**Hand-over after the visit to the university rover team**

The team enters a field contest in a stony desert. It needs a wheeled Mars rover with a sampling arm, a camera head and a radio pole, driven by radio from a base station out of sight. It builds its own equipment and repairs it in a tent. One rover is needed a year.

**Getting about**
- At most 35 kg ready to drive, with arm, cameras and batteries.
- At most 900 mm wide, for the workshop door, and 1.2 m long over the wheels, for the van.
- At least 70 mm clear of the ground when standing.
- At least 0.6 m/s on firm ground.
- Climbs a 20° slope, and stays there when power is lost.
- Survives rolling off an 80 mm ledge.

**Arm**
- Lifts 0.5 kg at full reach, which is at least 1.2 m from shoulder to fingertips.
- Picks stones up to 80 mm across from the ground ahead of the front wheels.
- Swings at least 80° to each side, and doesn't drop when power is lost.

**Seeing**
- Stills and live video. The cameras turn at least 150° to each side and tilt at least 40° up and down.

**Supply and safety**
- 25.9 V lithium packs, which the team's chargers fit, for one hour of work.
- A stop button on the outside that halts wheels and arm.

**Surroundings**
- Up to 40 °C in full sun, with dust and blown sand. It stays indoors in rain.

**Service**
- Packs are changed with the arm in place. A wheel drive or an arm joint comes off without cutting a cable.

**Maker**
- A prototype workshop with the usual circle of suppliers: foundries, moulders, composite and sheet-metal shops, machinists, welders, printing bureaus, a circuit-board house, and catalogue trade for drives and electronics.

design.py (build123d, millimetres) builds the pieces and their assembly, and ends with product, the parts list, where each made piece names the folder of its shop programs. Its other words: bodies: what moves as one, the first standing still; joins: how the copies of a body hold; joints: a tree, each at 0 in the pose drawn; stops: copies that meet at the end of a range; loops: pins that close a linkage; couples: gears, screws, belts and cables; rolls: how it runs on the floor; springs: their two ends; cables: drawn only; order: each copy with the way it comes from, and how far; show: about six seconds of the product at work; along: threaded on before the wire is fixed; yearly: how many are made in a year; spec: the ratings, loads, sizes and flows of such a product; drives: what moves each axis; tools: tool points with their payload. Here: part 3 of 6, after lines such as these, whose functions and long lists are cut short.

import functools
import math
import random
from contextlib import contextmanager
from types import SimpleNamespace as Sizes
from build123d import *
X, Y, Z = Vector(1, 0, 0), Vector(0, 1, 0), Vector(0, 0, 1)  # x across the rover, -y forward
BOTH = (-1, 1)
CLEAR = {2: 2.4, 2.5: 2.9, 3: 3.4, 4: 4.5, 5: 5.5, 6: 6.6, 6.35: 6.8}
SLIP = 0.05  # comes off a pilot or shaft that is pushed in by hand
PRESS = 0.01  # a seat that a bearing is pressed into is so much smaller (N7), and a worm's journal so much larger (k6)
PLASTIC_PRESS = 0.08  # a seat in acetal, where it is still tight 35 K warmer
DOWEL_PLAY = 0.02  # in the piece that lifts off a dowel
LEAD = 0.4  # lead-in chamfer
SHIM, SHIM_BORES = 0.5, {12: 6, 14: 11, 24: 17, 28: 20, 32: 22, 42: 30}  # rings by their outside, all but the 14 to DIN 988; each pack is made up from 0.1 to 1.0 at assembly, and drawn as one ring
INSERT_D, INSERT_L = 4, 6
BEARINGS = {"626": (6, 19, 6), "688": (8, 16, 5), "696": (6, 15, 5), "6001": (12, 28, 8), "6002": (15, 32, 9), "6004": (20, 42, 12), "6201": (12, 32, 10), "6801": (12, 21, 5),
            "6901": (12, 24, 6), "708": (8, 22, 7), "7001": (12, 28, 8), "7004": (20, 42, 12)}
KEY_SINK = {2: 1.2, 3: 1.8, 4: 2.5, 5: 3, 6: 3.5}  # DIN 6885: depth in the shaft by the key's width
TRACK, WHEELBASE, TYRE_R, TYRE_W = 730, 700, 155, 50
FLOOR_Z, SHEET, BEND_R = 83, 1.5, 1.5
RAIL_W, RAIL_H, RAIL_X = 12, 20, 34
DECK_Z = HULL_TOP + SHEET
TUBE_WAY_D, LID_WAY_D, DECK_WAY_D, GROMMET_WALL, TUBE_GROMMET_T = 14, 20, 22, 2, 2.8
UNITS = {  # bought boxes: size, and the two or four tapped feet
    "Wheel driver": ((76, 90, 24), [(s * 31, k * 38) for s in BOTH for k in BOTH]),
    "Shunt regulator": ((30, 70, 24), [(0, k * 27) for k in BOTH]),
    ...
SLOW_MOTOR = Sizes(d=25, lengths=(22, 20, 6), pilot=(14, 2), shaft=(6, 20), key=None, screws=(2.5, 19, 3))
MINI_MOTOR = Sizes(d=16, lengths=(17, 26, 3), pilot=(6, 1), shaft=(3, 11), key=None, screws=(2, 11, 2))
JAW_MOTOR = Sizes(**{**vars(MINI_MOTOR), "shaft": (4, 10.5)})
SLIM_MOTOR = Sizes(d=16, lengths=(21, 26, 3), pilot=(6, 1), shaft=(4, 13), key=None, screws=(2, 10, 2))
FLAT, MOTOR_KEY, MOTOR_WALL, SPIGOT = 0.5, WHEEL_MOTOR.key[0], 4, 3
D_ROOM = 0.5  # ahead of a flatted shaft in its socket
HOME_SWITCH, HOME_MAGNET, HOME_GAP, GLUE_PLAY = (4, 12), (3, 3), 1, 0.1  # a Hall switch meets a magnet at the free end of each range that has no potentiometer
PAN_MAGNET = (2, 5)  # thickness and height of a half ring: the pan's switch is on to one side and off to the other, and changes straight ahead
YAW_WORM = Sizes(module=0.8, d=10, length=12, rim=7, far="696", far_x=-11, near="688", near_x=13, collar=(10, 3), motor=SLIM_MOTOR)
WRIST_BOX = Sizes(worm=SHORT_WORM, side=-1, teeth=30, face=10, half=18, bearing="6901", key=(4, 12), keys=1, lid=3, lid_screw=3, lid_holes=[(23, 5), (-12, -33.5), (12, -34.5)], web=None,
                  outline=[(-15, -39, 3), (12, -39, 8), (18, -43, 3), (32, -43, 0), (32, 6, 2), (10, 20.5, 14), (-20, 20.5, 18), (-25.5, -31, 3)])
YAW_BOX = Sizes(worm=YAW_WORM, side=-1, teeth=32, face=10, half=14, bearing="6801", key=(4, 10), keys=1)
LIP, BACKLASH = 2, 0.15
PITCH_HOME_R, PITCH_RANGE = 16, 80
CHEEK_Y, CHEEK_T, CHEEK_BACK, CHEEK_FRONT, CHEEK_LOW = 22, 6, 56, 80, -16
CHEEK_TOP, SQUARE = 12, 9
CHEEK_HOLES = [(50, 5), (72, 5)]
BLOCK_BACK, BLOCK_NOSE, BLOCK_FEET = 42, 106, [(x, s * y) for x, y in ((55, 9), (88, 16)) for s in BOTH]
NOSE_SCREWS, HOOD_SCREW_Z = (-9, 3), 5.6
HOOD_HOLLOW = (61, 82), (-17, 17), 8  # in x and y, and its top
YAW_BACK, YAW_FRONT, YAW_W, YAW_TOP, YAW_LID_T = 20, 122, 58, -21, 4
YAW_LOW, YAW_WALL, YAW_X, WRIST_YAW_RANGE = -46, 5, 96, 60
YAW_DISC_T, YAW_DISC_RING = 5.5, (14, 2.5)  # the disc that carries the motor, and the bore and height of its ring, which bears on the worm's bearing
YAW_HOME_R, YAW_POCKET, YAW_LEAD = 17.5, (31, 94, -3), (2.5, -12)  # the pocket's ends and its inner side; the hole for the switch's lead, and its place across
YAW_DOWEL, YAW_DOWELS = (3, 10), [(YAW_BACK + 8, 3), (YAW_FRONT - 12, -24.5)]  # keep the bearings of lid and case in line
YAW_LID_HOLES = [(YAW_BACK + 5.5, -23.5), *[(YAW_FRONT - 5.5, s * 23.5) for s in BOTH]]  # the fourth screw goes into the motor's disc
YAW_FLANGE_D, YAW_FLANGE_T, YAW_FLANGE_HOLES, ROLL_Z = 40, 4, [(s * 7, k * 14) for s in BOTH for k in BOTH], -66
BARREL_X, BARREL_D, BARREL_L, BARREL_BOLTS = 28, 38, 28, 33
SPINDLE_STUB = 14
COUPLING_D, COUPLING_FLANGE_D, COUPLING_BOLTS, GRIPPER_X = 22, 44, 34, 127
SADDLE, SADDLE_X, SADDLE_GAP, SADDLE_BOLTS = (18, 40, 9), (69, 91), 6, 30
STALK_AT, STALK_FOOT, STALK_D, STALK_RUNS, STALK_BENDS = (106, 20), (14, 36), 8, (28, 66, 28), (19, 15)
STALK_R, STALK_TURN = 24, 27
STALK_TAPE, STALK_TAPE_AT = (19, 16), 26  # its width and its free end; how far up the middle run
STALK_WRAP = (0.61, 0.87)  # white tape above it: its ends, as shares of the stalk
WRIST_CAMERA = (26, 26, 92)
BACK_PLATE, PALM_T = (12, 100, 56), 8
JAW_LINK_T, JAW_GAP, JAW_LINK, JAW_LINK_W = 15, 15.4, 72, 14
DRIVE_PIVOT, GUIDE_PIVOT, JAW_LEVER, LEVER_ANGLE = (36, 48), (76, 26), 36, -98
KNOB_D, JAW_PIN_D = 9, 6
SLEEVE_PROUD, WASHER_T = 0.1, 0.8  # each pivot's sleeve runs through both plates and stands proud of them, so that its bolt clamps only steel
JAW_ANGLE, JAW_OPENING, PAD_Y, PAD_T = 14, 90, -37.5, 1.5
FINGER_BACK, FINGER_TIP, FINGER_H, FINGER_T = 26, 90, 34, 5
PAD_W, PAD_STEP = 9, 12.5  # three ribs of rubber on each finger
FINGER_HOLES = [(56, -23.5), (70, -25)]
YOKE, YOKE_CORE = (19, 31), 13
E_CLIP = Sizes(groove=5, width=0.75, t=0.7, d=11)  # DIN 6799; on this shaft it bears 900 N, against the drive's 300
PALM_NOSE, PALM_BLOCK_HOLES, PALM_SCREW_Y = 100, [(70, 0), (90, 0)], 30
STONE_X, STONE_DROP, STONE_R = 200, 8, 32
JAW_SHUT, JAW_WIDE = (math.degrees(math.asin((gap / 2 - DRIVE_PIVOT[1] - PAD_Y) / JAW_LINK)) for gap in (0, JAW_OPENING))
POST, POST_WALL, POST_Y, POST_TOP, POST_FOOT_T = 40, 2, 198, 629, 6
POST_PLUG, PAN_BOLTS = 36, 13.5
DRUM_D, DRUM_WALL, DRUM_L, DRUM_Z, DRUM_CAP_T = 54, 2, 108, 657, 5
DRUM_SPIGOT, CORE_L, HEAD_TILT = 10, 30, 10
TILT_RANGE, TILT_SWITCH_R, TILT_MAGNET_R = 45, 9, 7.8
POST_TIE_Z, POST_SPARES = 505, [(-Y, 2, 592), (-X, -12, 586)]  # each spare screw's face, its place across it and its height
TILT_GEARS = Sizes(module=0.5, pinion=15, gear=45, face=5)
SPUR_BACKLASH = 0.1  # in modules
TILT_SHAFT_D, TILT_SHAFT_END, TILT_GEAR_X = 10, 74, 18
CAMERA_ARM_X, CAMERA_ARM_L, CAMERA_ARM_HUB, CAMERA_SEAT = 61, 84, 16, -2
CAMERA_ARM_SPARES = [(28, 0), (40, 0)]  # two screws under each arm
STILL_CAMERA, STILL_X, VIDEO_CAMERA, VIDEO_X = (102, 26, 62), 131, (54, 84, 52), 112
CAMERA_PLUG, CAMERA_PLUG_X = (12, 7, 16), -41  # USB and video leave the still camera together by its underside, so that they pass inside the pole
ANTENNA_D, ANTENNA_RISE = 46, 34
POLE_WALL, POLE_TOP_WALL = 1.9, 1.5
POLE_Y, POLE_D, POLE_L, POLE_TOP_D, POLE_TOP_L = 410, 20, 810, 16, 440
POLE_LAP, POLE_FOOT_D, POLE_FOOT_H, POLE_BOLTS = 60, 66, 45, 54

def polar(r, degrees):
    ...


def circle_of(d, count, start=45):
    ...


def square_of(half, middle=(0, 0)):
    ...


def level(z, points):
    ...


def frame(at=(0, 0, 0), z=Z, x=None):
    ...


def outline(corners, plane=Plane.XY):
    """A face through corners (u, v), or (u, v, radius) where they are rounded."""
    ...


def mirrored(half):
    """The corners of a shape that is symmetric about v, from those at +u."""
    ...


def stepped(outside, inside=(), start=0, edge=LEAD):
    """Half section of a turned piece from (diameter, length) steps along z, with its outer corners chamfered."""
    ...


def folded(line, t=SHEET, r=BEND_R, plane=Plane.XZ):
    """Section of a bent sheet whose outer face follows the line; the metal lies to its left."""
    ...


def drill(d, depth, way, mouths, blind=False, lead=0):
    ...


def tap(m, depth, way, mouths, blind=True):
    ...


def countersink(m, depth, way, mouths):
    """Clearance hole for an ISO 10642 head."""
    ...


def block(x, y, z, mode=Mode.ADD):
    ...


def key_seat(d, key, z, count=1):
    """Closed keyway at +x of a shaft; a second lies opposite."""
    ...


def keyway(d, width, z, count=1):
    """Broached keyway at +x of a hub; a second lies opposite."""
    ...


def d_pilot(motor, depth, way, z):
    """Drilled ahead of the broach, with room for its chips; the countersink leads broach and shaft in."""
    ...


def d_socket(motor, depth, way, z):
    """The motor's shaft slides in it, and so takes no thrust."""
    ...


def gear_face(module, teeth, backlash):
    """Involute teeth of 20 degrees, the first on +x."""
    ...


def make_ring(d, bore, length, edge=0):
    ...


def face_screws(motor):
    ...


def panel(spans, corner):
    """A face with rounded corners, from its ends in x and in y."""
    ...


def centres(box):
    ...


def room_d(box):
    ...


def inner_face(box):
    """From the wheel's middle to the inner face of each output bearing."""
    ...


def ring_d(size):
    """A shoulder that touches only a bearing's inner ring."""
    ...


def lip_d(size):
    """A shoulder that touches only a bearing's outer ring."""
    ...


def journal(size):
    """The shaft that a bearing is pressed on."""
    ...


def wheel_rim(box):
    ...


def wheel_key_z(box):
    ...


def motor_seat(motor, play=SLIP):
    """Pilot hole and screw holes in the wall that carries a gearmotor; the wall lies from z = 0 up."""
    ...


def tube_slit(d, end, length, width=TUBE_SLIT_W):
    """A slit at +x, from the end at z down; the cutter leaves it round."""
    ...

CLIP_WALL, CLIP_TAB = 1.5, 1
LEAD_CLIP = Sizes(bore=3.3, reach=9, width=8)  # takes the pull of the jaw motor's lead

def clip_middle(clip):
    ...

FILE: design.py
def make_p_clip(clip):
    """A rubber-lined clip: its screw stands on the origin, and the leads run along x."""
    with BuildPart() as band:
        with BuildSketch(Plane.YZ):
            with Locations(clip_middle(clip)):
                Circle(clip.bore / 2 + CLIP_WALL)
            with Locations((-clip.reach, 0)):
                Rectangle(clip.reach + 4.2, CLIP_TAB, align=(Align.MIN, Align.MIN))
            with Locations(clip_middle(clip)):
                Circle(clip.bore / 2, mode=Mode.SUBTRACT)
        extrude(amount=clip.width / 2, both=True)
        drill(CLEAR[4], CLIP_TAB, Z, [(0, 0, 0)])
    return band.part


# ---------------------------------------------------------------- wrist

def make_wrist_shaft():
    d, inner, end = BEARINGS[WRIST_BOX.bearing][0], inner_face(WRIST_BOX), CHEEK_Y + CHEEK_T - 0.3
    with BuildPart() as shaft:
        revolve(stepped([(d, end - inner), (ring_d(WRIST_BOX.bearing), inner - WRIST_BOX.face / 2), (d, end + WRIST_BOX.face / 2)], start=-end), Axis.Z)
        for s in BOTH:
            with BuildSketch(Plane.XY.offset(s * CHEEK_Y)):
                Circle(d)
                Rectangle(SQUARE - SLIP, SQUARE - SLIP, mode=Mode.SUBTRACT)
            extrude(amount=s * CHEEK_T, mode=Mode.SUBTRACT)
            tap(4, 9, Z * -s, [(0, 0, s * end)])
        key_seat(d, WRIST_BOX.key, wheel_key_z(WRIST_BOX))
    return shaft.part


def make_cheek():
    with BuildPart() as cheek:
        extrude(outline([(-CHEEK_BACK, -8, 5), (-30, CHEEK_LOW, 10), (CHEEK_FRONT, CHEEK_LOW, 2), (CHEEK_FRONT, CHEEK_TOP, 2), (-40, CHEEK_TOP, 10), (-CHEEK_BACK, 4, 5)]), CHEEK_T, dir=Z)
        block((-SQUARE / 2, SQUARE / 2), (-SQUARE / 2, SQUARE / 2), (0, CHEEK_T), Mode.SUBTRACT)
        drill(CLEAR[3], CHEEK_T, Z, level(0, CHEEK_HOLES))
        drill(HOME_SWITCH[0] + GLUE_PLAY, CHEEK_T, Z, [(PITCH_HOME_R, 0, 0)])
    return cheek.part


def make_yaw_hood():
    w, front = CHEEK_Y + CHEEK_T, CHEEK_FRONT + 0.5
    half = [(BLOCK_BACK, CHEEK_Y, 1), (front, CHEEK_Y), (front, w), (front + 7, w, 5), (BLOCK_NOSE - 9, 11, 4), (BLOCK_NOSE, 8, 4)]
    with BuildPart() as hood:
        extrude(outline(half + [(x, -y, *r) for x, y, *r in half[::-1]], Plane.XY.offset(YAW_TOP)), CHEEK_TOP - YAW_TOP, dir=Z)
        block(*HOOD_HOLLOW[:2], (YAW_TOP, HOOD_HOLLOW[2]), Mode.SUBTRACT)
        drill(16, 3, Z, [(YAW_X, 0, YAW_TOP)])
        drill(CLEAR[3], CHEEK_TOP - YAW_TOP, Z, level(YAW_TOP, BLOCK_FEET))
        drill(6.5, CHEEK_TOP - HOOD_SCREW_Z, Z, level(HOOD_SCREW_Z, BLOCK_FEET))
        drill(INSERT_D, INSERT_L + 2, -X, [(BLOCK_NOSE, 0, z) for z in NOSE_SCREWS])  # for two spare screws
        for s in BOTH:
            drill(INSERT_D, INSERT_L + 2, Y * -s, [(x, s * CHEEK_Y, z) for x, z in CHEEK_HOLES])
    return hood.part


YAW_FLOOR, YAW_RIM = YAW_LOW + 1 + BEARINGS["6801"][2], YAW_TOP - YAW_LID_T  # the case's floor and top
YAW_UPPER = YAW_TOP - LIP - BEARINGS["6801"][2]  # under the upper bearing
YAW_WHEEL_Z, YAW_WORM_Y = YAW_TOP - YAW_BOX.half, centres(YAW_BOX)
YAW_DISC_AT = YAW_WORM.near_x + BEARINGS[YAW_WORM.near][2]  # along the worm, rearward from the yaw axis
YAW_MOTOR_FACE = YAW_DISC_AT + YAW_DISC_RING[1] + YAW_DISC_T
YAW_DISC_SCREW = YAW_X - YAW_MOTOR_FACE + YAW_DISC_T / 2, YAW_WORM_Y
YAW_SWITCH = Vector(YAW_X, 0) + polar(YAW_HOME_R, 180 + WRIST_YAW_RANGE)


def yaw_outline(z):
    return outline([(x, y, 5) for x, y in ((YAW_BACK, -YAW_W / 2), (YAW_FRONT, -YAW_W / 2), (YAW_FRONT, YAW_W / 2), (YAW_BACK, YAW_W / 2))], Plane.XY.offset(z))


def yaw_bores():
    """Diameters of the worm's bore, and how far forward each reaches: for the motor, the disc with the near bearing, the far bearing, and behind its inner ring.
    Each seat's drilled hole runs on past the reamer, and the far one takes the shim."""
    (_, far_d, far_w), near_d = BEARINGS[YAW_WORM.far], BEARINGS[YAW_WORM.near][1]
    near, far = YAW_X - YAW_WORM.near_x + 0.5, YAW_X - YAW_WORM.far_x + far_w
    return [(SLIM_MOTOR.d + 0.5, YAW_X - YAW_MOTOR_FACE), (near_d, near), (near_d - 0.5, near + SHIM), (far_d - PLASTIC_PRESS, far), (far_d - 0.5, far + SHIM), (lip_d(YAW_WORM.far), far + SHIM + 1)]


def make_yaw_case():
    back, front, side = YAW_POCKET
    with BuildPart() as case:
        extrude(yaw_outline(YAW_LOW), YAW_RIM - YAW_LOW, dir=Z)
        drill(room_d(YAW_BOX), YAW_RIM - YAW_FLOOR, Z, [(YAW_X, 0, YAW_FLOOR)])
        extrude(Pos(0, 0, YAW_FLOOR) * panel(((back, front), (YAW_WALL - YAW_W / 2, side)), 6.5), YAW_RIM - YAW_FLOOR, dir=Z, mode=Mode.SUBTRACT)
        for d, x in yaw_bores():
            drill(d, x - YAW_BACK, X, [(YAW_BACK, YAW_WORM_Y, YAW_WHEEL_Z)])
        drill(CLEAR[3], YAW_RIM - YAW_WHEEL_Z, -Z, [(*YAW_DISC_SCREW, YAW_RIM)])
        drill(HOME_SWITCH[0] - 2 * PRESS, YAW_FLOOR - YAW_LOW, Z, [YAW_SWITCH + Z * YAW_LOW])
        drill(YAW_LEAD[0], back - YAW_BACK + 1, X, [(YAW_BACK, YAW_LEAD[1], YAW_WHEEL_Z)])
        drill(BEARINGS["6801"][1] - PLASTIC_PRESS, BEARINGS["6801"][2], -Z, [(YAW_X, 0, YAW_FLOOR)], lead=LEAD)
        drill(lip_d("6801"), 1, Z, [(YAW_X, 0, YAW_LOW)])
        tap(3, 10, -Z, level(YAW_RIM, YAW_LID_HOLES))
        drill(YAW_DOWEL[0] + DOWEL_PLAY, YAW_DOWEL[1] - YAW_LID_T + 2, -Z, level(YAW_RIM, YAW_DOWELS), blind=True)
    return case.part


def make_yaw_lid():
    _, d, width = BEARINGS["6801"]
    with BuildPart() as lid:
        extrude(yaw_outline(YAW_RIM), YAW_LID_T, dir=Z)
        with BuildSketch(Plane.XY.offset(YAW_UPPER)):
            with Locations((YAW_X, 0)):
                Circle(d / 2 + 3)
        extrude(amount=YAW_RIM - YAW_UPPER)
        drill(d - PRESS, width, Z, [(YAW_X, 0, YAW_UPPER)], lead=LEAD)
        drill(lip_d("6801"), YAW_TOP - YAW_UPPER, Z, [(YAW_X, 0, YAW_UPPER)])
        drill(YAW_DOWEL[0] - PRESS, YAW_LID_T, Z, level(YAW_RIM, YAW_DOWELS))
        drill(CLEAR[3], YAW_LID_T, Z, level(YAW_RIM, YAW_LID_HOLES))
        tap(3, YAW_LID_T, Z, level(YAW_RIM, BLOCK_FEET), blind=False)
        countersink(3, YAW_LID_T, -Z, [(*YAW_DISC_SCREW, YAW_TOP)])
        countersink(4, YAW_LID_T, Z, [(*STALK_AT, YAW_RIM)])
    return lid.part


def make_yaw_wheel():
    d, low, shoulder = BEARINGS[YAW_BOX.bearing][0], YAW_FLOOR - YAW_WHEEL_Z, (ring_d(YAW_BOX.bearing), 0.5)
    with BuildPart() as wheel:
        add(wheel_rim(YAW_BOX))
        revolve(stepped([shoulder, (d + 7, YAW_UPPER - YAW_FLOOR - 1), shoulder], start=low, edge=0), Axis.Z)
        drill(d, YAW_UPPER - YAW_FLOOR, Z, [(0, 0, low)], lead=0.3)
        keyway(d, YAW_BOX.key[0], (low, YAW_BOX.half))
    return wheel.part


def make_yaw_disc():
    """Carries the motor in the worm's bore, and takes the worm's thrust to a screw through the lid; z = 0 lies on the bearing, and y is up."""
    r, (bore, high) = (BEARINGS[YAW_WORM.near][1] - SLIP) / 2, YAW_DISC_RING
    with BuildPart() as disc:
        revolve(stepped([(2 * r, high + YAW_DISC_T)], [(bore, high), (0, YAW_DISC_T)], edge=0.2), Axis.Z)
        drill(SLIM_MOTOR.pilot[0] + DOWEL_PLAY, YAW_DISC_T, -Z, [(0, 0, high + YAW_DISC_T)], lead=0.2)
        drill(CLEAR[2], YAW_DISC_T, Z, level(high, face_screws(SLIM_MOTOR)))
        tap(3, r, -Y, [(0, r, high + YAW_DISC_T / 2)], blind=False)
    return disc.part


YAW_FLANGE_Z = YAW_LOW - 1 - YAW_FLANGE_T


def make_yaw_shaft():
    d, end = BEARINGS["6801"][0], YAW_TOP - LIP - 0.3
    with BuildPart() as shaft:
        revolve(stepped([(YAW_FLANGE_D, YAW_FLANGE_T), (14.8, 2), (d, end - YAW_LOW - 1)], start=YAW_FLANGE_Z), Axis.Z)
        key_seat(d, YAW_BOX.key, YAW_WHEEL_Z + wheel_key_z(YAW_BOX))
        drill(HOME_MAGNET[0] + GLUE_PLAY, YAW_FLANGE_T, Z, [(-YAW_HOME_R, 0, YAW_FLANGE_Z)])
        tap(4, 9, -Z, [(0, 0, end)])
        countersink(3, YAW_FLANGE_T, -Z, level(YAW_FLANGE_Z + YAW_FLANGE_T, YAW_FLANGE_HOLES))
    return shaft.part


def bearing_spigot():
    """The ring that holds the spindle's bearings in; the motor's wall lies from z = 0 up."""
    revolve(stepped([(BEARINGS["6001"][1] - 0.2, SPIGOT)], [(lip_d("6001"), SPIGOT)], -SPIGOT, 0), Axis.Z)


def make_roll_mount():
    """Hangs under the yaw flange; z runs back along the motor, and y is up."""
    top, length = YAW_FLANGE_Z - ROLL_Z, BARREL_X + 14
    with BuildPart() as mount:
        with BuildSketch():
            Circle(SLOW_MOTOR.d / 2 + 1.6)
            with Locations((0, 4)):
                Rectangle(BARREL_D - 1, top - 4, align=(Align.CENTER, Align.MIN))
        extrude(amount=length)
        revolve(stepped([(BARREL_D, MOTOR_WALL + 1)], edge=0), Axis.Z)
        drill(SLOW_MOTOR.d + 0.6, length, Z, [(0, 0, MOTOR_WALL)])
        bearing_spigot()
        motor_seat(SLOW_MOTOR, 0.4)
        drill(CLEAR[2.5], MOTOR_WALL + 1, Z, level(0, circle_of(BARREL_BOLTS, 4, 0)))
        drill(5, length, Z, [(0, BARREL_BOLTS / 2, MOTOR_WALL + 1)])
        drill(INSERT_D, INSERT_L + 1, -Y, [(y, top, BARREL_X - x) for x, y in YAW_FLANGE_HOLES])
    return mount.part


def spindle_bore():
    drill(BEARINGS["6001"][1] - PRESS, BARREL_L - LIP, Z, [(0, 0, 0)], lead=LEAD)
    drill(lip_d("6001"), BARREL_L, Z, [(0, 0, 0)])

def make_roll_barrel():
    with BuildPart() as barrel:
        revolve(stepped([(BARREL_D, BARREL_L)], edge=1), Axis.Z)
        spindle_bore()
        tap(2.5, 6, Z, level(0, circle_of(BARREL_BOLTS, 4, 0)))
        drill(HOME_SWITCH[0] + GLUE_PLAY, BARREL_D / 2, Y, [(0, -BARREL_D / 2, SPINDLE_SET)])
    return barrel.part


SPINDLE_COLLAR = SPIGOT + BEARINGS["6001"][2], BARREL_L - LIP - BEARINGS["6001"][2]
SPINDLE_SET = sum(SPINDLE_COLLAR) / 2
SPINDLE_MAGNET_R = ring_d("6001") / 2 - 1  # it stands out of the collar, with the steel only behind it
SPINDLE_SWITCH_R = SPINDLE_MAGNET_R + HOME_MAGNET[1] + HOME_GAP


def make_spindle():
    d, (low, high), end = BEARINGS["6001"][0], SPINDLE_COLLAR, BARREL_L + SPINDLE_STUB
    with BuildPart() as spindle:
        revolve(stepped([(d, low - SPIGOT), (ring_d("6001"), high - low), (d, end - high)], start=SPIGOT), Axis.Z)
        drill(SLOW_MOTOR.shaft[0], SLOW_MOTOR.shaft[1] - MOTOR_WALL - SPIGOT + 1, Z, [(0, 0, SPIGOT)], blind=True, lead=LEAD)
        tap(4, ring_d("6001"), -X, [(ring_d("6001") / 2, 0, SPINDLE_SET)], blind=False)
        drill(HOME_MAGNET[0] + GLUE_PLAY, 1, -Y, [(0, SPINDLE_MAGNET_R + 1, SPINDLE_SET)], blind=True)
        block((d / 2 - FLAT, d), (-d, d), (end - 9, end - 1), Mode.SUBTRACT)
    return spindle.part


def make_pan_magnet():
    """Lies on the spindle's collar, opposite the set screw."""
    r, (t, high) = ring_d("6001") / 2 + DOWEL_PLAY, PAN_MAGNET
    with BuildPart() as magnet:
        revolve(Rot(0, 0, 90) * stepped([(2 * (r + t), high)], [(2 * r, high)], -high / 2, 0), Axis.Z, 180)
    return magnet.part


COUPLING_L = GRIPPER_X - BARREL_X - BARREL_L - 1
JAW_BEARING_X, LEAD_SCREW_HEAD = 3, (9.5, 6)  # the thrust bearing lies in the back plate, so that the sleeve has room for the motor
JAW_MOTOR_X, JAW_WALL = -8.5, 3  # the motor's face, in the gripper, and the wall that it is screwed to
JAW_LEAD_X = SADDLE_X[0] + LEAD_CLIP.reach - GRIPPER_X  # the lead leaves the motor's side, between the saddles' bolts
COUPLING_SLIT_W, COUPLING_SET, BUSH_SLIT_W = 6, BARREL_X + BARREL_L + SPINDLE_STUB - 5 - GRIPPER_X, 4.5
COUPLING_SLIT, COUPLING_BUSH_L = COUPLING_L + JAW_LEAD_X + COUPLING_SLIT_W / 2, SPINDLE_STUB - 1


def make_coupling():
    """Slit sleeve. The jaw motor goes in from behind with its lead in the slit, and the roll spindle follows in a bush."""
    bore = JAW_MOTOR.d + SLIP
    with BuildPart() as sleeve:
        revolve(stepped([(COUPLING_D, COUPLING_L - 8), (26, 4), (COUPLING_FLANGE_D, 4), (BEARINGS["626"][1] - SLIP, JAW_BEARING_X)],
                        [(bore, COUPLING_L + JAW_MOTOR_X), (0, JAW_WALL), (bore, JAW_BEARING_X - JAW_MOTOR_X - JAW_WALL)], -COUPLING_L, 0.3), Axis.Z)
        drill(JAW_MOTOR.pilot[0] + 0.4, JAW_WALL, Z, [(0, 0, JAW_MOTOR_X)])
        drill(CLEAR[2], JAW_WALL, Z, level(JAW_MOTOR_X, face_screws(JAW_MOTOR)))
        drill(CLEAR[3], 4, -Z, level(0, circle_of(COUPLING_BOLTS, 4)))
        tube_slit(COUPLING_D, -COUPLING_L, -COUPLING_SLIT, COUPLING_SLIT_W)
        tap(4, COUPLING_D / 2, Y, [(0, -COUPLING_D / 2, COUPLING_SET)], blind=False)
    return sleeve.part


def make_coupling_bush():  # the set screw passes through its slit
    with BuildPart() as bush:
        revolve(stepped([(JAW_MOTOR.d, COUPLING_BUSH_L)], [(BEARINGS["6001"][0] + DOWEL_PLAY, COUPLING_BUSH_L)], edge=0.3), Axis.Z)
        block((0, JAW_MOTOR.d), (-BUSH_SLIT_W / 2, BUSH_SLIT_W / 2), (0, COUPLING_BUSH_L), Mode.SUBTRACT)
    return bush.part


def make_lead_boot():
    """Lines the round end of the coupling's slit; z = 0 is the coupling's outside."""
    wall = (COUPLING_D - JAW_MOTOR.d) / 2
    with BuildPart() as boot:
        revolve(stepped([(COUPLING_SLIT_W - 0.1, wall), (9, 1.5), (5.5, 6)], [(LEAD_CLIP.bore, wall + 7.5)], -wall), Axis.Z)
    return boot.part


def make_saddle():
    with BuildPart() as saddle:  # the sleeve runs along z
        extrude(outline(mirrored([(SADDLE[1] / 2, SADDLE_GAP, 2), (SADDLE[1] / 2, SADDLE_GAP + SADDLE[2], 3)])), SADDLE[0] / 2, both=True)
        drill(COUPLING_D, SADDLE[0], Z, [(0, 0, -SADDLE[0] / 2)])
        drill(CLEAR[4], SADDLE_GAP + SADDLE[2], Y, [(s * SADDLE_BOLTS / 2, 0, 0) for s in BOTH])
    return saddle.part


def stalk_path():
    """The stalk's corners (x, z), and its angle at the top."""
    points, angle = [Vector(0, 0)], 90
    for run, bend in zip(STALK_RUNS, (*STALK_BENDS, 0)):
        points.append(points[-1] + Vector(*polar(run, angle)))
        angle -= bend
    return [(p.X, p.Y) for p in points], angle


def make_stalk():
    with BuildPart() as stalk:
        with BuildLine(Plane.XZ) as line:
            FilletPolyline(*stalk_path()[0], radius=STALK_R)
        with BuildSketch():
            Circle(STALK_D / 2)
        sweep(path=line.wire())
    return stalk.part


def make_stalk_tape():
    """Wound round the stalk, with its ends stuck together as a flag."""
    width, flag = STALK_TAPE
    with BuildPart() as tape:
        revolve(stepped([(STALK_D + 1.2, width)], [(STALK_D + 0.1, width)], edge=0), Axis.Z)
        extrude(outline([(-STALK_D / 2 - 0.3, 0), (-STALK_D / 2 - 0.3, width), (-STALK_D / 2 - flag, width - 9), (3 - STALK_D / 2 - flag, -8)], Plane.XZ), 0.2, both=True)
    return tape.part


def make_stalk_wrap():
    with BuildPart() as wrap:
        with BuildLine(Plane.XZ) as line:
            FilletPolyline(*stalk_path()[0], radius=STALK_R)
        path = line.wire().trim(*STALK_WRAP)
        with BuildSketch(Plane(path @ 0, z_dir=path % 0)):
            Circle(STALK_D / 2 + 0.5)
            Circle(STALK_D / 2 + 0.05, mode=Mode.SUBTRACT)
        sweep(path=path)
    return wrap.part


STALK_SINK = 18


def make_stalk_foot():
    d, high = STALK_FOOT
    with BuildPart() as foot:
        revolve(stepped([(d, high)]), Axis.Z)
        drill(STALK_D + 0.1, STALK_SINK, -Z, [(0, 0, high)], blind=True)
        tap(4, 9, Z, [(0, 0, 0)])
        tap(3, d, X, [(-d / 2, 0, high - 7)], blind=False)
    return foot.part


def make_wrist_camera():
    """A bar camera in its wrap of foil; the lens looks down at the jaws."""
    w, t, length = WRIST_CAMERA
    with BuildPart() as camera:
        with BuildSketch():
            RectangleRounded(w, t, 7)
        extrude(amount=length - 8)
        drill(STALK_D + 0.1, 10, Z, [(0, 0, 0)])
        drill(12, 2, -X, [(w / 2, 0, 66)])
    return camera.part


def make_wrist_camera_cap():
    with BuildPart() as cap:
        with BuildSketch():
            RectangleRounded(WRIST_CAMERA[0] - 3, WRIST_CAMERA[1] - 3, 6)
        extrude(amount=8)
    return cap.part


# ---------------------------------------------------------------- gripper

GUIDE_STEP = GUIDE_PIVOT[0] - DRIVE_PIVOT[0], GUIDE_PIVOT[1] - DRIVE_PIVOT[1]
PALM_PIVOTS = [(x, s * y) for x, y in (DRIVE_PIVOT, GUIDE_PIVOT) for s in BOTH]
PALM_SCREWS = [(s * PALM_SCREW_Y, k * (JAW_GAP + PALM_T) / 2) for s in BOTH for k in BOTH]


def yoke_x(angle):
    return DRIVE_PIVOT[0] + polar(JAW_LEVER, angle + LEVER_ANGLE)[0]


PALM_BLOCK_X = yoke_x(JAW_WIDE) + YOKE[0] / 2  # the stop of the open jaws


def make_back_plate():
    t, w, h = BACK_PLATE
    with BuildPart() as back:
        with BuildSketch():
            RectangleRounded(w, h, 3)
        extrude(amount=t)
        drill(lip_d("626"), t, Z, [(0, 0, 0)])
        drill(BEARINGS["626"][1], JAW_BEARING_X + BEARINGS["626"][2], Z, [(0, 0, 0)], lead=LEAD)
        drill(CLEAR[3], t, Z, level(0, PALM_SCREWS))
        tap(3, t, Z, level(0, circle_of(COUPLING_BOLTS, 4)), blind=False)
    return back.part


def make_palm():
    back, w = BACK_PLATE[0], DRIVE_PIVOT[1] + 8
    half = [(back, BACK_PLATE[1] / 2), (DRIVE_PIVOT[0] - 6, w, 10), (DRIVE_PIVOT[0] + 10, w, 10), (GUIDE_PIVOT[0] - 14, GUIDE_PIVOT[1] + 10, 20), (GUIDE_PIVOT[0] + 8, GUIDE_PIVOT[1] + 8, 10), (PALM_NOSE, 14, 5)]
    with BuildPart() as palm:
        extrude(outline(half + [(x, -y, *r) for x, y, *r in half[::-1]]), PALM_T, dir=Z)
        drill(JAW_PIN_D + DOWEL_PLAY, PALM_T, Z, level(0, PALM_PIVOTS))
        drill(CLEAR[4], PALM_T, Z, level(0, PALM_BLOCK_HOLES))
        tap(3, 10, X, [(back, s * PALM_SCREW_Y, PALM_T / 2) for s in BOTH])
    return palm.part


def make_palm_block():
    with BuildPart() as stop:
        extrude(outline([(PALM_BLOCK_X, -10, 1), (PALM_NOSE, -10, 4), (PALM_NOSE, 10, 4), (PALM_BLOCK_X, 10, 1)]), JAW_GAP / 2, both=True)
        drill(CLEAR[4], JAW_GAP, Z, level(-JAW_GAP / 2, PALM_BLOCK_HOLES))
        drill(4.1, 7, X, [(PALM_BLOCK_X, 0, 0)], blind=True)
        drill(8, 3, -X, [(PALM_NOSE, 0, 0)], blind=True)
    return stop.part


def make_jaw_link(driven):
    with BuildPart() as link:
        with BuildSketch():
            with Locations((JAW_LINK / 2, 0)):
                SlotCenterToCenter(JAW_LINK, JAW_LINK_W)
            if driven:
                with Locations(Rot(0, 0, LEVER_ANGLE)):
                    Polygon((0, -6.5), (JAW_LEVER, -2.6), (JAW_LEVER, 2.6), (0, 6.5), align=None)
                    with Locations((JAW_LEVER, 0)):
                        Circle(KNOB_D / 2)
                fillet(vertices().sort_by_distance((6, -JAW_LINK_W / 2, 0))[0], 5)
        extrude(amount=JAW_LINK_T / 2, both=True)
        drill(JAW_PIN_D + 0.1, JAW_LINK_T, Z, level(-JAW_LINK_T / 2, [(0, 0), (JAW_LINK, 0)]))
    return link.part


SLEEVE_END = JAW_GAP / 2 + PALM_T + SLEEVE_PROUD


def make_pivot_sleeve():  # it and the blocks between the plates are faced to the sheet as delivered
    return make_ring(JAW_PIN_D, 4.2, 2 * SLEEVE_END, 0.2)


def make_finger_plate():
    inner = PAD_Y + PAD_T + FINGER_T
    with BuildPart() as carrier:
        extrude(outline([(-9, 8, 7), (-7, -7, 7), (GUIDE_STEP[0] - 8, inner + 0.3, 6), (FINGER_TIP - 6, inner + 0.3, 1), (FINGER_TIP - 6, inner + 8, 2), (GUIDE_STEP[0] + 6, -12, 20), (6, 8, 8)]), PALM_T, dir=Z)
        drill(JAW_PIN_D + DOWEL_PLAY, PALM_T, Z, level(0, [(0, 0), GUIDE_STEP]))
        drill(CLEAR[4], PALM_T, Z, level(0, FINGER_HOLES))
    return carrier.part


def make_finger():
    face, back, h = PAD_Y + PAD_T, PAD_Y + PAD_T + FINGER_T, FINGER_H / 2
    with BuildPart() as finger:
        block((FINGER_BACK, FINGER_TIP), (face, back), (-h, h))
        block((FINGER_TIP - 5, FINGER_TIP), (back, back + 5), (-h, h))
        extrude(outline([(GUIDE_STEP[0] + 9, back), (FINGER_TIP - 5, back), (FINGER_TIP - 5, back + 8), (GUIDE_STEP[0] + 9, back + 15)]), JAW_GAP / 2, both=True)
        block((FINGER_BACK, GUIDE_STEP[0] + 2), (face, back), (-JAW_GAP / 2 - 0.3, JAW_GAP / 2 + 0.3), Mode.SUBTRACT)
        drill(CLEAR[4], JAW_GAP, Z, level(-JAW_GAP / 2, FINGER_HOLES))
    return finger.part


PAD_BACK = GUIDE_STEP[0] + 3


def make_finger_pad():
    with BuildPart() as pad:
        with BuildSketch():
            RectangleRounded(FINGER_TIP - PAD_BACK, PAD_W, 1)
        extrude(amount=PAD_T)
    return pad.part


def make_yoke():
    slot = KNOB_D / 2 + SLIP
    with BuildPart() as yoke:
        with BuildSketch():
            RectangleRounded(*YOKE, 1)
            with Locations(*[(0, s * (YOKE_CORE + YOKE[1]) / 2) for s in BOTH]):
                RectangleRounded(2 * slot, YOKE[1], 3.2, mode=Mode.SUBTRACT)
        extrude(amount=JAW_LINK_T / 2, both=True)
        tap(6, YOKE[0], X, [(-YOKE[0] / 2, 0, 0)], blind=False)
    return yoke.part


LEAD_SCREW_THREAD = (15, math.floor(PALM_BLOCK_X) - 1)  # the thread's ends, in the gripper
LEAD_SCREW_START, E_CLIP_X = JAW_BEARING_X - LEAD_SCREW_HEAD[1], JAW_BEARING_X + BEARINGS["626"][2]
LEAD_SCREW_SOCKET = JAW_MOTOR_X + JAW_MOTOR.shaft[1] - LEAD_SCREW_START + D_ROOM


def make_lead_screw(broached=True):  # its head takes the closing pull to the bearing, and a clip the push on the open stop
    (low, high), (d, _, width) = LEAD_SCREW_THREAD, BEARINGS["626"]
    with BuildPart() as screw:
        revolve(stepped([LEAD_SCREW_HEAD, (journal("626"), width), (d, low - 3 - E_CLIP_X), (4.5, 3), (6, high - low), (4, 7)], start=LEAD_SCREW_START), Axis.Z)
        revolve(stepped([(d + 1, E_CLIP.width)], [(E_CLIP.groove, E_CLIP.width)], E_CLIP_X, 0), Axis.Z, mode=Mode.SUBTRACT)
        d_pilot(JAW_MOTOR, LEAD_SCREW_SOCKET, Z, LEAD_SCREW_START)
        if broached:
            d_socket(JAW_MOTOR, LEAD_SCREW_SOCKET, Z, LEAD_SCREW_START)
    return screw.part


STONE_W = 2 * (DRIVE_PIVOT[1] + polar(JAW_LINK, JAW_ANGLE)[1] + PAD_Y)


def make_stone():
    chance, rings, around = random.Random(7), 7, 11
    rows = [[Vector(*polar(math.sin(math.pi * i / rings), 360 * (j + i / 2) / around), math.cos(math.pi * i / rings)) * (STONE_R + chance.uniform(-2, 3)) for j in range(around)] for i in range(1, rings)]
    facets = [t for a, b in zip(rows, rows[1:]) for j in range(around) for t in ((a[j - 1], b[j - 1], a[j]), (a[j], b[j - 1], b[j]))]
    facets += [(Z * s * STONE_R, row[j - 1], row[j]) for s, row in ((1, rows[0]), (-1, rows[-1])) for j in range(around)]
    with BuildPart() as stone:
        add(Solid(Shell([Face(Wire.make_polygon(t)) for t in facets])).fix())
        Box(3 * STONE_R, STONE_W, 3 * STONE_R, mode=Mode.INTERSECT)
    return stone.part


# ---------------------------------------------------------------- camera head and pole

POST_L, POST_BORE, PAN_Z = POST_TOP - DECK_Z - POST_FOOT_T, POST - 2 * POST_WALL, POST_TOP - BARREL_L
POST_SCREWS = (12, 26)
CORE_D = DRUM_D - 2 * DRUM_WALL - 0.1
CORE_SET = PAN_Z + BARREL_L + SPINDLE_STUB - 5 - DRUM_Z
TILT_OFFSET = TILT_GEARS.module * (TILT_GEARS.pinion + TILT_GEARS.gear) / 2
TILT_SHOULDER = DRUM_L / 2 + DRUM_CAP_T - LIP - BEARINGS["688"][2]
TILT_MOTOR_X, CAP_SCREW_X, DRUM_LEAD_X = CORE_L / 2 - 3, DRUM_L / 2 - DRUM_SPIGOT / 2, 35
CAMERA_HOLES = [STILL_X - CAMERA_ARM_X, VIDEO_X - CAMERA_ARM_X]
POST_SPARE_SEATS = [(face * (POST / 2) + (X if face.Y else Y) * across + Z * (z - DECK_Z - POST_FOOT_T), face) for face, across, z in POST_SPARES]
CAP_WAYS = (X, Y, -X, -Y)


def make_post():
    with BuildPart() as post:
        with BuildSketch():
            RectangleRounded(POST, POST, 2)
            Rectangle(POST_BORE, POST_BORE, mode=Mode.SUBTRACT)
        extrude(amount=POST_L)
        top = POST_L - BARREL_L + SPINDLE_SET
        drill(CLEAR[4], POST, Y, [(0, -POST / 2, z) for z in (*POST_SCREWS, top)])
        drill(CLEAR[4], POST, X, [(-POST / 2, 0, top)])
        for seat, face in POST_SPARE_SEATS:
            tap(3, POST_WALL, -face, [seat], blind=False)
    return post.part


def make_post_foot():
    with BuildPart() as foot:
        with BuildSketch():
            RectangleRounded(2 * RAIL_X + 20, POST, 4)
        extrude(amount=POST_FOOT_T)
        with BuildSketch(Plane.XY.offset(POST_FOOT_T)):
            RectangleRounded(POST_BORE - 0.2, POST_BORE - 0.2, 2)
        extrude(amount=POST_PLUG)
        drill(DECK_WAY_D, POST_FOOT_T + POST_PLUG, Z, [(0, 0, 0)])
        drill(CLEAR[6], POST_FOOT_T, Z, [(s * RAIL_X, 0, 0) for s in BOTH])
        for s in BOTH:
            tap(4, 9, Y * -s, [(0, s * (POST_BORE / 2 - 0.1), POST_FOOT_T + z) for z in POST_SCREWS], blind=False)
    return foot.part


def make_pan_block():  # inside the post
    side = POST_BORE - 0.2
    with BuildPart() as bearing_block:
        with BuildSketch():
            RectangleRounded(side, side, 2)
        extrude(amount=BARREL_L)
        spindle_bore()
        tap(3, 7, Z, level(0, square_of(PAN_BOLTS)))
        for way in (X, -X, Y):
            tap(4, side / 2, way, [way * (-side / 2) + Z * SPINDLE_SET], blind=False)
        drill(HOME_SWITCH[0] + GLUE_PLAY, side / 2, -Y, [(0, side / 2, SPINDLE_SET)])
    return bearing_block.part


def make_pan_plate():
    with BuildPart() as wall:
        with BuildSketch():
            RectangleRounded(POST_BORE - 0.6, POST_BORE - 0.6, 2)
        extrude(amount=MOTOR_WALL)
        bearing_spigot()
        motor_seat(SLOW_MOTOR)
        drill(CLEAR[3], MOTOR_WALL, Z, level(0, square_of(PAN_BOLTS)))
    return wall.part


def make_drum():
    """Lies along z; y is up and x points back."""
    r = DRUM_D / 2
    with BuildPart() as drum:
        revolve(stepped([(DRUM_D, DRUM_L)], [(DRUM_D - 2 * DRUM_WALL, DRUM_L)], -DRUM_L / 2, 0), Axis.Z)
        drill(13, 5, Y, [(0, -r, 0)])
        drill(CLEAR[4], 4, -X, [(r, 0, s * 8) for s in BOTH])
        drill(TUBE_WAY_D, 5, -Y, [(0, r, -DRUM_LEAD_X)])
        for way in CAP_WAYS[:2]:
            drill(CLEAR[3], DRUM_D, way, [way * -r + Z * (s * CAP_SCREW_X) for s in BOTH])
    return drum.part


def make_drum_core():  # inside the drum
    r, end = CORE_D / 2, PAN_Z + BARREL_L + SPINDLE_STUB - DRUM_Z
    with BuildPart() as core:
        revolve(stepped([(CORE_D, CORE_L)], start=-CORE_L / 2), Axis.Z)
        drill(TILT_SHAFT_D + 1, CORE_L, Z, [(0, 0, -CORE_L / 2)])
        drill(MINI_MOTOR.d + 0.2, CORE_L / 2 + TILT_MOTOR_X, Z, [(0, TILT_OFFSET, -CORE_L / 2)])
        drill(MINI_MOTOR.pilot[0] + 0.1, CORE_L, Z, [(0, TILT_OFFSET, -CORE_L / 2)])
        drill(CLEAR[2], CORE_L, Z, [(x, y + TILT_OFFSET, -CORE_L / 2) for x, y in face_screws(MINI_MOTOR)])
        drill(HOME_SWITCH[0] - 2 * PRESS, CORE_L, Z, [(-TILT_SWITCH_R, 0, -CORE_L / 2)])
        drill(BEARINGS["6001"][0], r + end, Y, [(0, -r, 0)])
        tap(4, CORE_L / 2, Z, [(0, CORE_SET, -CORE_L / 2)], blind=False)
        tap(4, 10, -X, [(r, 0, s * 8) for s in BOTH])
    return core.part


def make_drum_cap():
    _, seat, width = BEARINGS["688"]
    with BuildPart() as cap:
        revolve(stepped([(DRUM_D - 2 * DRUM_WALL - 0.1, DRUM_SPIGOT), (DRUM_D, DRUM_CAP_T)], [(28, DRUM_SPIGOT + DRUM_CAP_T - LIP - width), (seat - PRESS, width), (lip_d("688"), LIP)], -DRUM_SPIGOT, 0.6), Axis.Z)
        for way in CAP_WAYS:
            tap(3, 6, -way, [way * (DRUM_D / 2 - DRUM_WALL) - Z * (DRUM_SPIGOT / 2)])
    return cap.part


TILT_SETS = (TILT_GEAR_X + TILT_GEARS.face + 4, CAMERA_ARM_X + CAMERA_ARM_HUB / 2)


def make_tilt_shaft():
    d = BEARINGS["688"][0]
    with BuildPart() as shaft:
        revolve(stepped([(d, TILT_SHAFT_END - TILT_SHOULDER), (TILT_SHAFT_D, 2 * TILT_SHOULDER), (d, TILT_SHAFT_END - TILT_SHOULDER)], start=-TILT_SHAFT_END), Axis.Z)
        for r, z in ((TILT_SHAFT_D / 2, TILT_SETS[0]), (d / 2, TILT_SETS[1]), (d / 2, -TILT_SETS[1])):
            block((-d, d), (r - FLAT, d), (z - 4, z + 4), Mode.SUBTRACT)
    return shaft.part


def make_spur(gears, teeth, length, hub=(), bore=(), start=0, cut=True):
    """A spur gear from z = 0, with (diameter, length) steps of hub above and below; uncut, its blank."""
    below, above = hub or ((), ())
    with BuildPart() as gear:
        if cut:
            extrude(gear_face(gears.module, teeth, SPUR_BACKLASH * gears.module), length, dir=Z)
        else:
            revolve(stepped([(gears.module * (teeth + 2), length)], edge=0), Axis.Z)
        for steps, z in ((below, -sum(l for _, l in below)), (above, length)):
            if steps:
                revolve(stepped(steps, start=z, edge=0), Axis.Z)
        for d, depth in bore:
            drill(d, depth, Z, [(0, 0, start)])
    return gear.part


TILT_MAGNET = polar(TILT_MAGNET_R, 180 - TILT_RANGE)


def make_tilt_gear(cut=True):
    with BuildPart() as gear:
        add(make_spur(TILT_GEARS, TILT_GEARS.gear, TILT_GEARS.face, ([], [(18, 8)]), [(TILT_SHAFT_D, TILT_GEARS.face + 8)], cut=cut))
        if cut:
            tap(3, 9, -Y, [(0, 9, TILT_SETS[0] - TILT_GEAR_X)], blind=False)
            drill(HOME_MAGNET[0] + GLUE_PLAY, HOME_MAGNET[1], Z, [(*TILT_MAGNET, 0)], blind=True)
    return gear.part


def make_tilt_pinion(cut=True):
    """The motor's flat drives it. It slides on flush with the shaft's end and is bonded with retaining compound, since the gearbox bears no press."""
    with BuildPart() as pinion:
        add(make_spur(TILT_GEARS, TILT_GEARS.pinion, TILT_GEARS.face, cut=cut))
        d_pilot(MINI_MOTOR, TILT_GEARS.face, Z, 0)
        if cut:
            d_socket(MINI_MOTOR, TILT_GEARS.face, Z, 0)
    return pinion.part


def make_camera_arm():
    """Runs outward along x; z is up."""
    h = CAMERA_ARM_HUB / 2
    with BuildPart() as arm:
        extrude(outline([(0, -12, 2), (CAMERA_ARM_L, -12, 8), (CAMERA_ARM_L, 12, 8), (0, 12, 2)], Plane.XY.offset(-h)), 2 * h, dir=Z)
        block((CAMERA_ARM_HUB + 2, CAMERA_ARM_L), (-12, 12), (CAMERA_SEAT, h), Mode.SUBTRACT)
        drill(BEARINGS["688"][0], TILT_SHAFT_END - CAMERA_ARM_X + 1, X, [(0, 0, 0)], blind=True)
        tap(4, h, -Z, [(h, 0, h)], blind=False)
        drill(CLEAR[6.35], h, Z, [(x, 0, -h) for x in CAMERA_HOLES])
        tap(3, h, Z, level(-h, CAMERA_ARM_SPARES), blind=False)
    return arm.part


STILL_LENS, VIDEO_LENS = (16, -STILL_CAMERA[1] / 2, 28), (0, -VIDEO_CAMERA[1] / 2, 15)
LENS_MOUNT = (25.4, 4)


def make_still_camera():
    w, t, h = STILL_CAMERA
    with BuildPart() as camera:
        Box(w, t, h, align=(Align.CENTER, Align.CENTER, Align.MIN))
        fillet(camera.edges(), 4)
        block((-w / 2 + 4, -w / 2 + 14), (-t / 2 - 3, 0), (6, h - 8))  # grip
        block((22, 40), (-t / 2, 1 - t / 2), (h - 10, h - 5), Mode.SUBTRACT)  # flash
        revolve(Pos(-32, 0, h) * stepped([(11, 2)]), Axis((-32, 0, 0), Z))  # shutter button
        drill(6.35, 7, Z, [(0, 0, 0)])  # ISO 1222 tripod socket, 1/4-20
        drill(*LENS_MOUNT, Y, [STILL_LENS])
        block((CAMERA_PLUG_X - 3, CAMERA_PLUG_X + 3), (-1, 1), (0, 6), Mode.SUBTRACT)  # socket
    return camera.part


def make_camera_plug():
    w, t, length = CAMERA_PLUG
    with BuildPart() as plug:
        with BuildSketch():
            RectangleRounded(w, t, 2.5)
        extrude(amount=-length)
        block((-3, 3), (-1, 1), (0, 5.5))
    return plug.part


def make_still_lens():
    with BuildPart() as lens:
        revolve(stepped([LENS_MOUNT, (48, 4), (40, 7), (32, 7)], [(0, 8), (21, 14)], -LENS_MOUNT[1], 0.8), Axis.Z)
    return lens.part


def make_thumb_screw():
    with BuildPart() as screw:
        revolve(stepped([(6.35, 11), (24, 17)], start=-11, edge=0.8), Axis.Z)
        with BuildSketch(Plane.XY.offset(2)):
            with PolarLocations(12.4, 16):
                Circle(1)
        extrude(amount=15, mode=Mode.SUBTRACT)
    return screw.part


def make_video_camera():
    w, l, h = VIDEO_CAMERA
    with BuildPart() as camera:
        Box(w, l, h, align=(Align.CENTER, Align.CENTER, Align.MIN))
        fillet(camera.edges().filter_by(Axis.Y), 6)
        drill(6.35, 7, Z, [(0, 0, 0)])  # ISO 1222 tripod sockets, 1/4-20
        drill(6.35, 7, -Z, [(0, 0, h)])
        block((-10, 10), (-l / 2, 1 - l / 2), (h - 10, h - 6), Mode.SUBTRACT)  # slot over the lens
        drill(4, 1.5, Y, [(s * (w / 2 - 6), -l / 2, z) for s in BOTH for z in (6, h - 6)])  # sunk screws of the front
        drill(*LENS_MOUNT, Y, [VIDEO_LENS])
    return camera.part


def make_video_lens():
    with BuildPart() as lens:
        revolve(stepped([LENS_MOUNT, (28, 10), (33, 16), (30, 8), (35, 16), (41, 16)], [(0, 62), (35, 8)], -LENS_MOUNT[1], 0.8), Axis.Z)
    return lens.part


ANTENNA_HOLES = [(s * 14, 0) for s in BOTH]


def make_antenna_bracket():
    with BuildPart() as bracket:
        extrude(folded([(14, ANTENNA_RISE), (-22, ANTENNA_RISE), (-22, 0), (14, 0)], plane=Plane.YZ), ANTENNA_D / 2, both=True)
        drill(CLEAR[6.35], SHEET, Z, [(0, 0, 0)])
        drill(8, SHEET, Z, level(0, ANTENNA_HOLES))  # for the driver
        drill(CLEAR[3], SHEET, -Z, level(ANTENNA_RISE, ANTENNA_HOLES))
    return bracket.part


def make_antenna():
    with BuildPart() as antenna:
        revolve(outline([(0, 0), (ANTENNA_D / 2, 0, 2), (ANTENNA_D / 2, 16, 5), (ANTENNA_D / 2 - 8, 23, 12), (0, 23)], Plane.XZ), Axis.Z)
        drill(3, 6, Z, level(0, ANTENNA_HOLES))
    return antenna.part


POLE_SINK = POLE_FOOT_H - 4


def make_pole_foot():
    with BuildPart() as foot:
        revolve(stepped([(POLE_FOOT_D, 7), (POLE_D + 10, POLE_FOOT_H - 7)], [(POLE_D - 6, POLE_FOOT_H - POLE_SINK), (POLE_D + 0.1, POLE_SINK)]), Axis.Z)
        tap(4, 7, Z, level(0, circle_of(POLE_BOLTS, 3, 90)), blind=False)
        tap(5, POLE_D + 10, -X, [(POLE_D / 2 + 5, 0, POLE_FOOT_H - 14)], blind=False)
    return foot.part


def make_pole():
    return make_ring(POLE_D, POLE_D - 2 * POLE_WALL, POLE_L)


def make_pole_top():
    return make_ring(POLE_TOP_D, POLE_TOP_D - 2 * POLE_TOP_WALL, POLE_TOP_L)


def make_whip():
    with BuildPart() as whip:
        revolve(stepped([(POLE_TOP_D - 2 * POLE_TOP_WALL - 0.1, 25), (POLE_TOP_D, 24), (9, 120)], start=-25, edge=1), Axis.Z)
    return whip.part


# ---------------------------------------------------------------- assembly, in the order of the work
# Every screw in a metal thread that has no lock nut gets medium threadlocker, except those of hatches, lids and cameras and those next to acrylic; the joins leave it out

PLACES, BODIES, JOINS, STEPS, SCREWS, SWITCHES = {}, {"hull": []}, [], [[]], {}, {}
JOINTS, LOOPS, COUPLES, DRIVES, STOPS, SPRINGS, ROLLING = [], [], [], [], [], [], []
HOME, FLIP = Location(), Rot(180, 0, 0)


def spot(place, *point):
    return [round(v, 3) for v in (place * Pos(*(point or (0, 0, 0)))).position]


def heading(place, way):
    return [round(v, 6) for v in (place * Pos(way)).position - place.position]


def enter(piece, body, place):
    PLACES.setdefault(piece, []).append(place)
    BODIES.setdefault(body, []).append(name := f"{piece}-{len(PLACES[piece])}")
    return name


def step(names, way, travel, **more):
    last = STEPS[-1][-1] if STEPS[-1] else {}
    if more.pop("together", False) and last.get("from") == way:
        last["put"] += names
    else:
        STEPS[-1].append({"put": names, **({} if "in_place" in more or "path" in more else {"from": way, "travel": round(travel, 1)}), **more})


def put(piece, body, *places, way=Z, travel=60, **more):
    """Fits copies of a piece; way is in the piece's own axes. Gives the copy's name, or the names of several."""
    names = [enter(piece, body, place) for place in places]
    for k, (name, place) in enumerate(zip(names, places)):
        step([name], heading(place, way), travel, together=k > 0, **more)
    return names if len(names) > 1 else names[0]


def put_unit(*parts, way=Z, travel=60):
    """The (piece, body, place) parts of one bought unit go in together."""
    names = [enter(*part) for part in parts]
    step(names, heading(parts[0][2], way), travel)
    return names


@contextmanager
def bench(name, place=HOME, way=Z, travel=100, **more):
    """What is put inside is built aside, and then fitted as one."""
    STEPS.append([])
    yield
    steps = STEPS.pop()
    STEPS[-1].append({"group": name, "steps": steps})
    step(["@" + name], heading(place, way), travel, **more)


def join(how, first, others):
    JOINS.extend([other, first, how] for other in ([others] if isinstance(others, str) else others))


def row(place, points, way=Z):
    return [place * frame(point, way) for point in points]


def screws(kind, m, length, body, places, travel=0, **more):
    standard = {"Cap screw": "ISO4762", "Button screw": "ISO7380", "Countersunk screw": "ISO10642", "Set screw": "ISO4026", "Hex bolt": "ISO4017"}[kind]
    SCREWS[piece := f"{kind} M{m}x{length}"] = (standard, m, length)
    return put(piece, body, *places, travel=travel or length + 2, **more)


def bearing(size, fixed, turning, place, way=Z, travel=60):
    return put_unit((f"Bearing {size} outer", fixed, place), (f"Bearing {size} inner", turning, place), way=way, travel=travel)


def gearmotor(name, fixed, turning, place, turn=0, travel=40):
    return put_unit((name, fixed, place), (name + " shaft", turning, place * Rot(0, 0, turn)), way=-Z, travel=travel)


def put_key(body, shaft, d, size, z, count=1, **more):
    return put(f"Key {size[0]}x{size[1]}", body, *[shaft * Rot(0, 0, 180 * k) * frame((d / 2 - KEY_SINK[size[0]], 0, z), X, Z) for k in range(count)], travel=8, **more)


def set_screw(m, length, body, shaft, flat, z):
    return screws("Set screw", m, length, body, row(shaft, [(flat + length, 0, z)], X))


def put_shim(d, body, *places, **more):
    return put(f"Shim {d}", body, *places, **more)


def put_dowels(size, seat, body, places, **more):
    join("press", seat, put(f"Dowel {size[0]}x{size[1]}", body, *places, travel=size[1] + 2, **more))


def put_magnet(seat, body, place):
    join("glue", seat, put("Home magnet", body, place, travel=6))


def put_switch(joint, seat, body, place, how="glue", **more):
    """Its face is z = 0 of the place, and looks down."""
    SWITCHES[joint] = place
    join(how, seat, put("Home switch", body, place, travel=16, **more))


def clinch(sheet, places, **more):
    join("press", sheet, put("Clinch nut M4", "hull", *places, travel=5, **more))


def hinge(name, on, moves, place, axis=Z, span=None, **more):
    JOINTS.append({"name": name, "type": "hinge", "on": on, "moves": moves, "at": spot(place), "axis": heading(place, axis), **({"range": [round(v, 2) for v in span]} if span else {}), **more})


def drive(joint, by, rated, peak, speed, **more):
    DRIVES.append({"joint": joint, "by": by, "rated": rated, "peak": peak, "speed": speed, **more})


def put_box(name, place, thickness, length=8, **more):
    """A bought box, screwed from under the sheet that it stands on."""
    copy = put(name, "hull", place, travel=70, **more)
    screws("Button screw", 4, length, "hull", row(place, level(-thickness, UNITS[name][1]), -Z))
    return copy


ENDS = {"front": Rot(0, 0, 180), "rear": HOME}  # each end's +y points away from the middle
CORNERS = {f"{end} {side}": Pos(0, k * WHEELBASE / 2, 0) * turn for end, k in (("front", -1), ("rear", 1)) for side, turn in (("left", HOME), ("right", Rot(0, 0, 180)))}
FORKS = {}
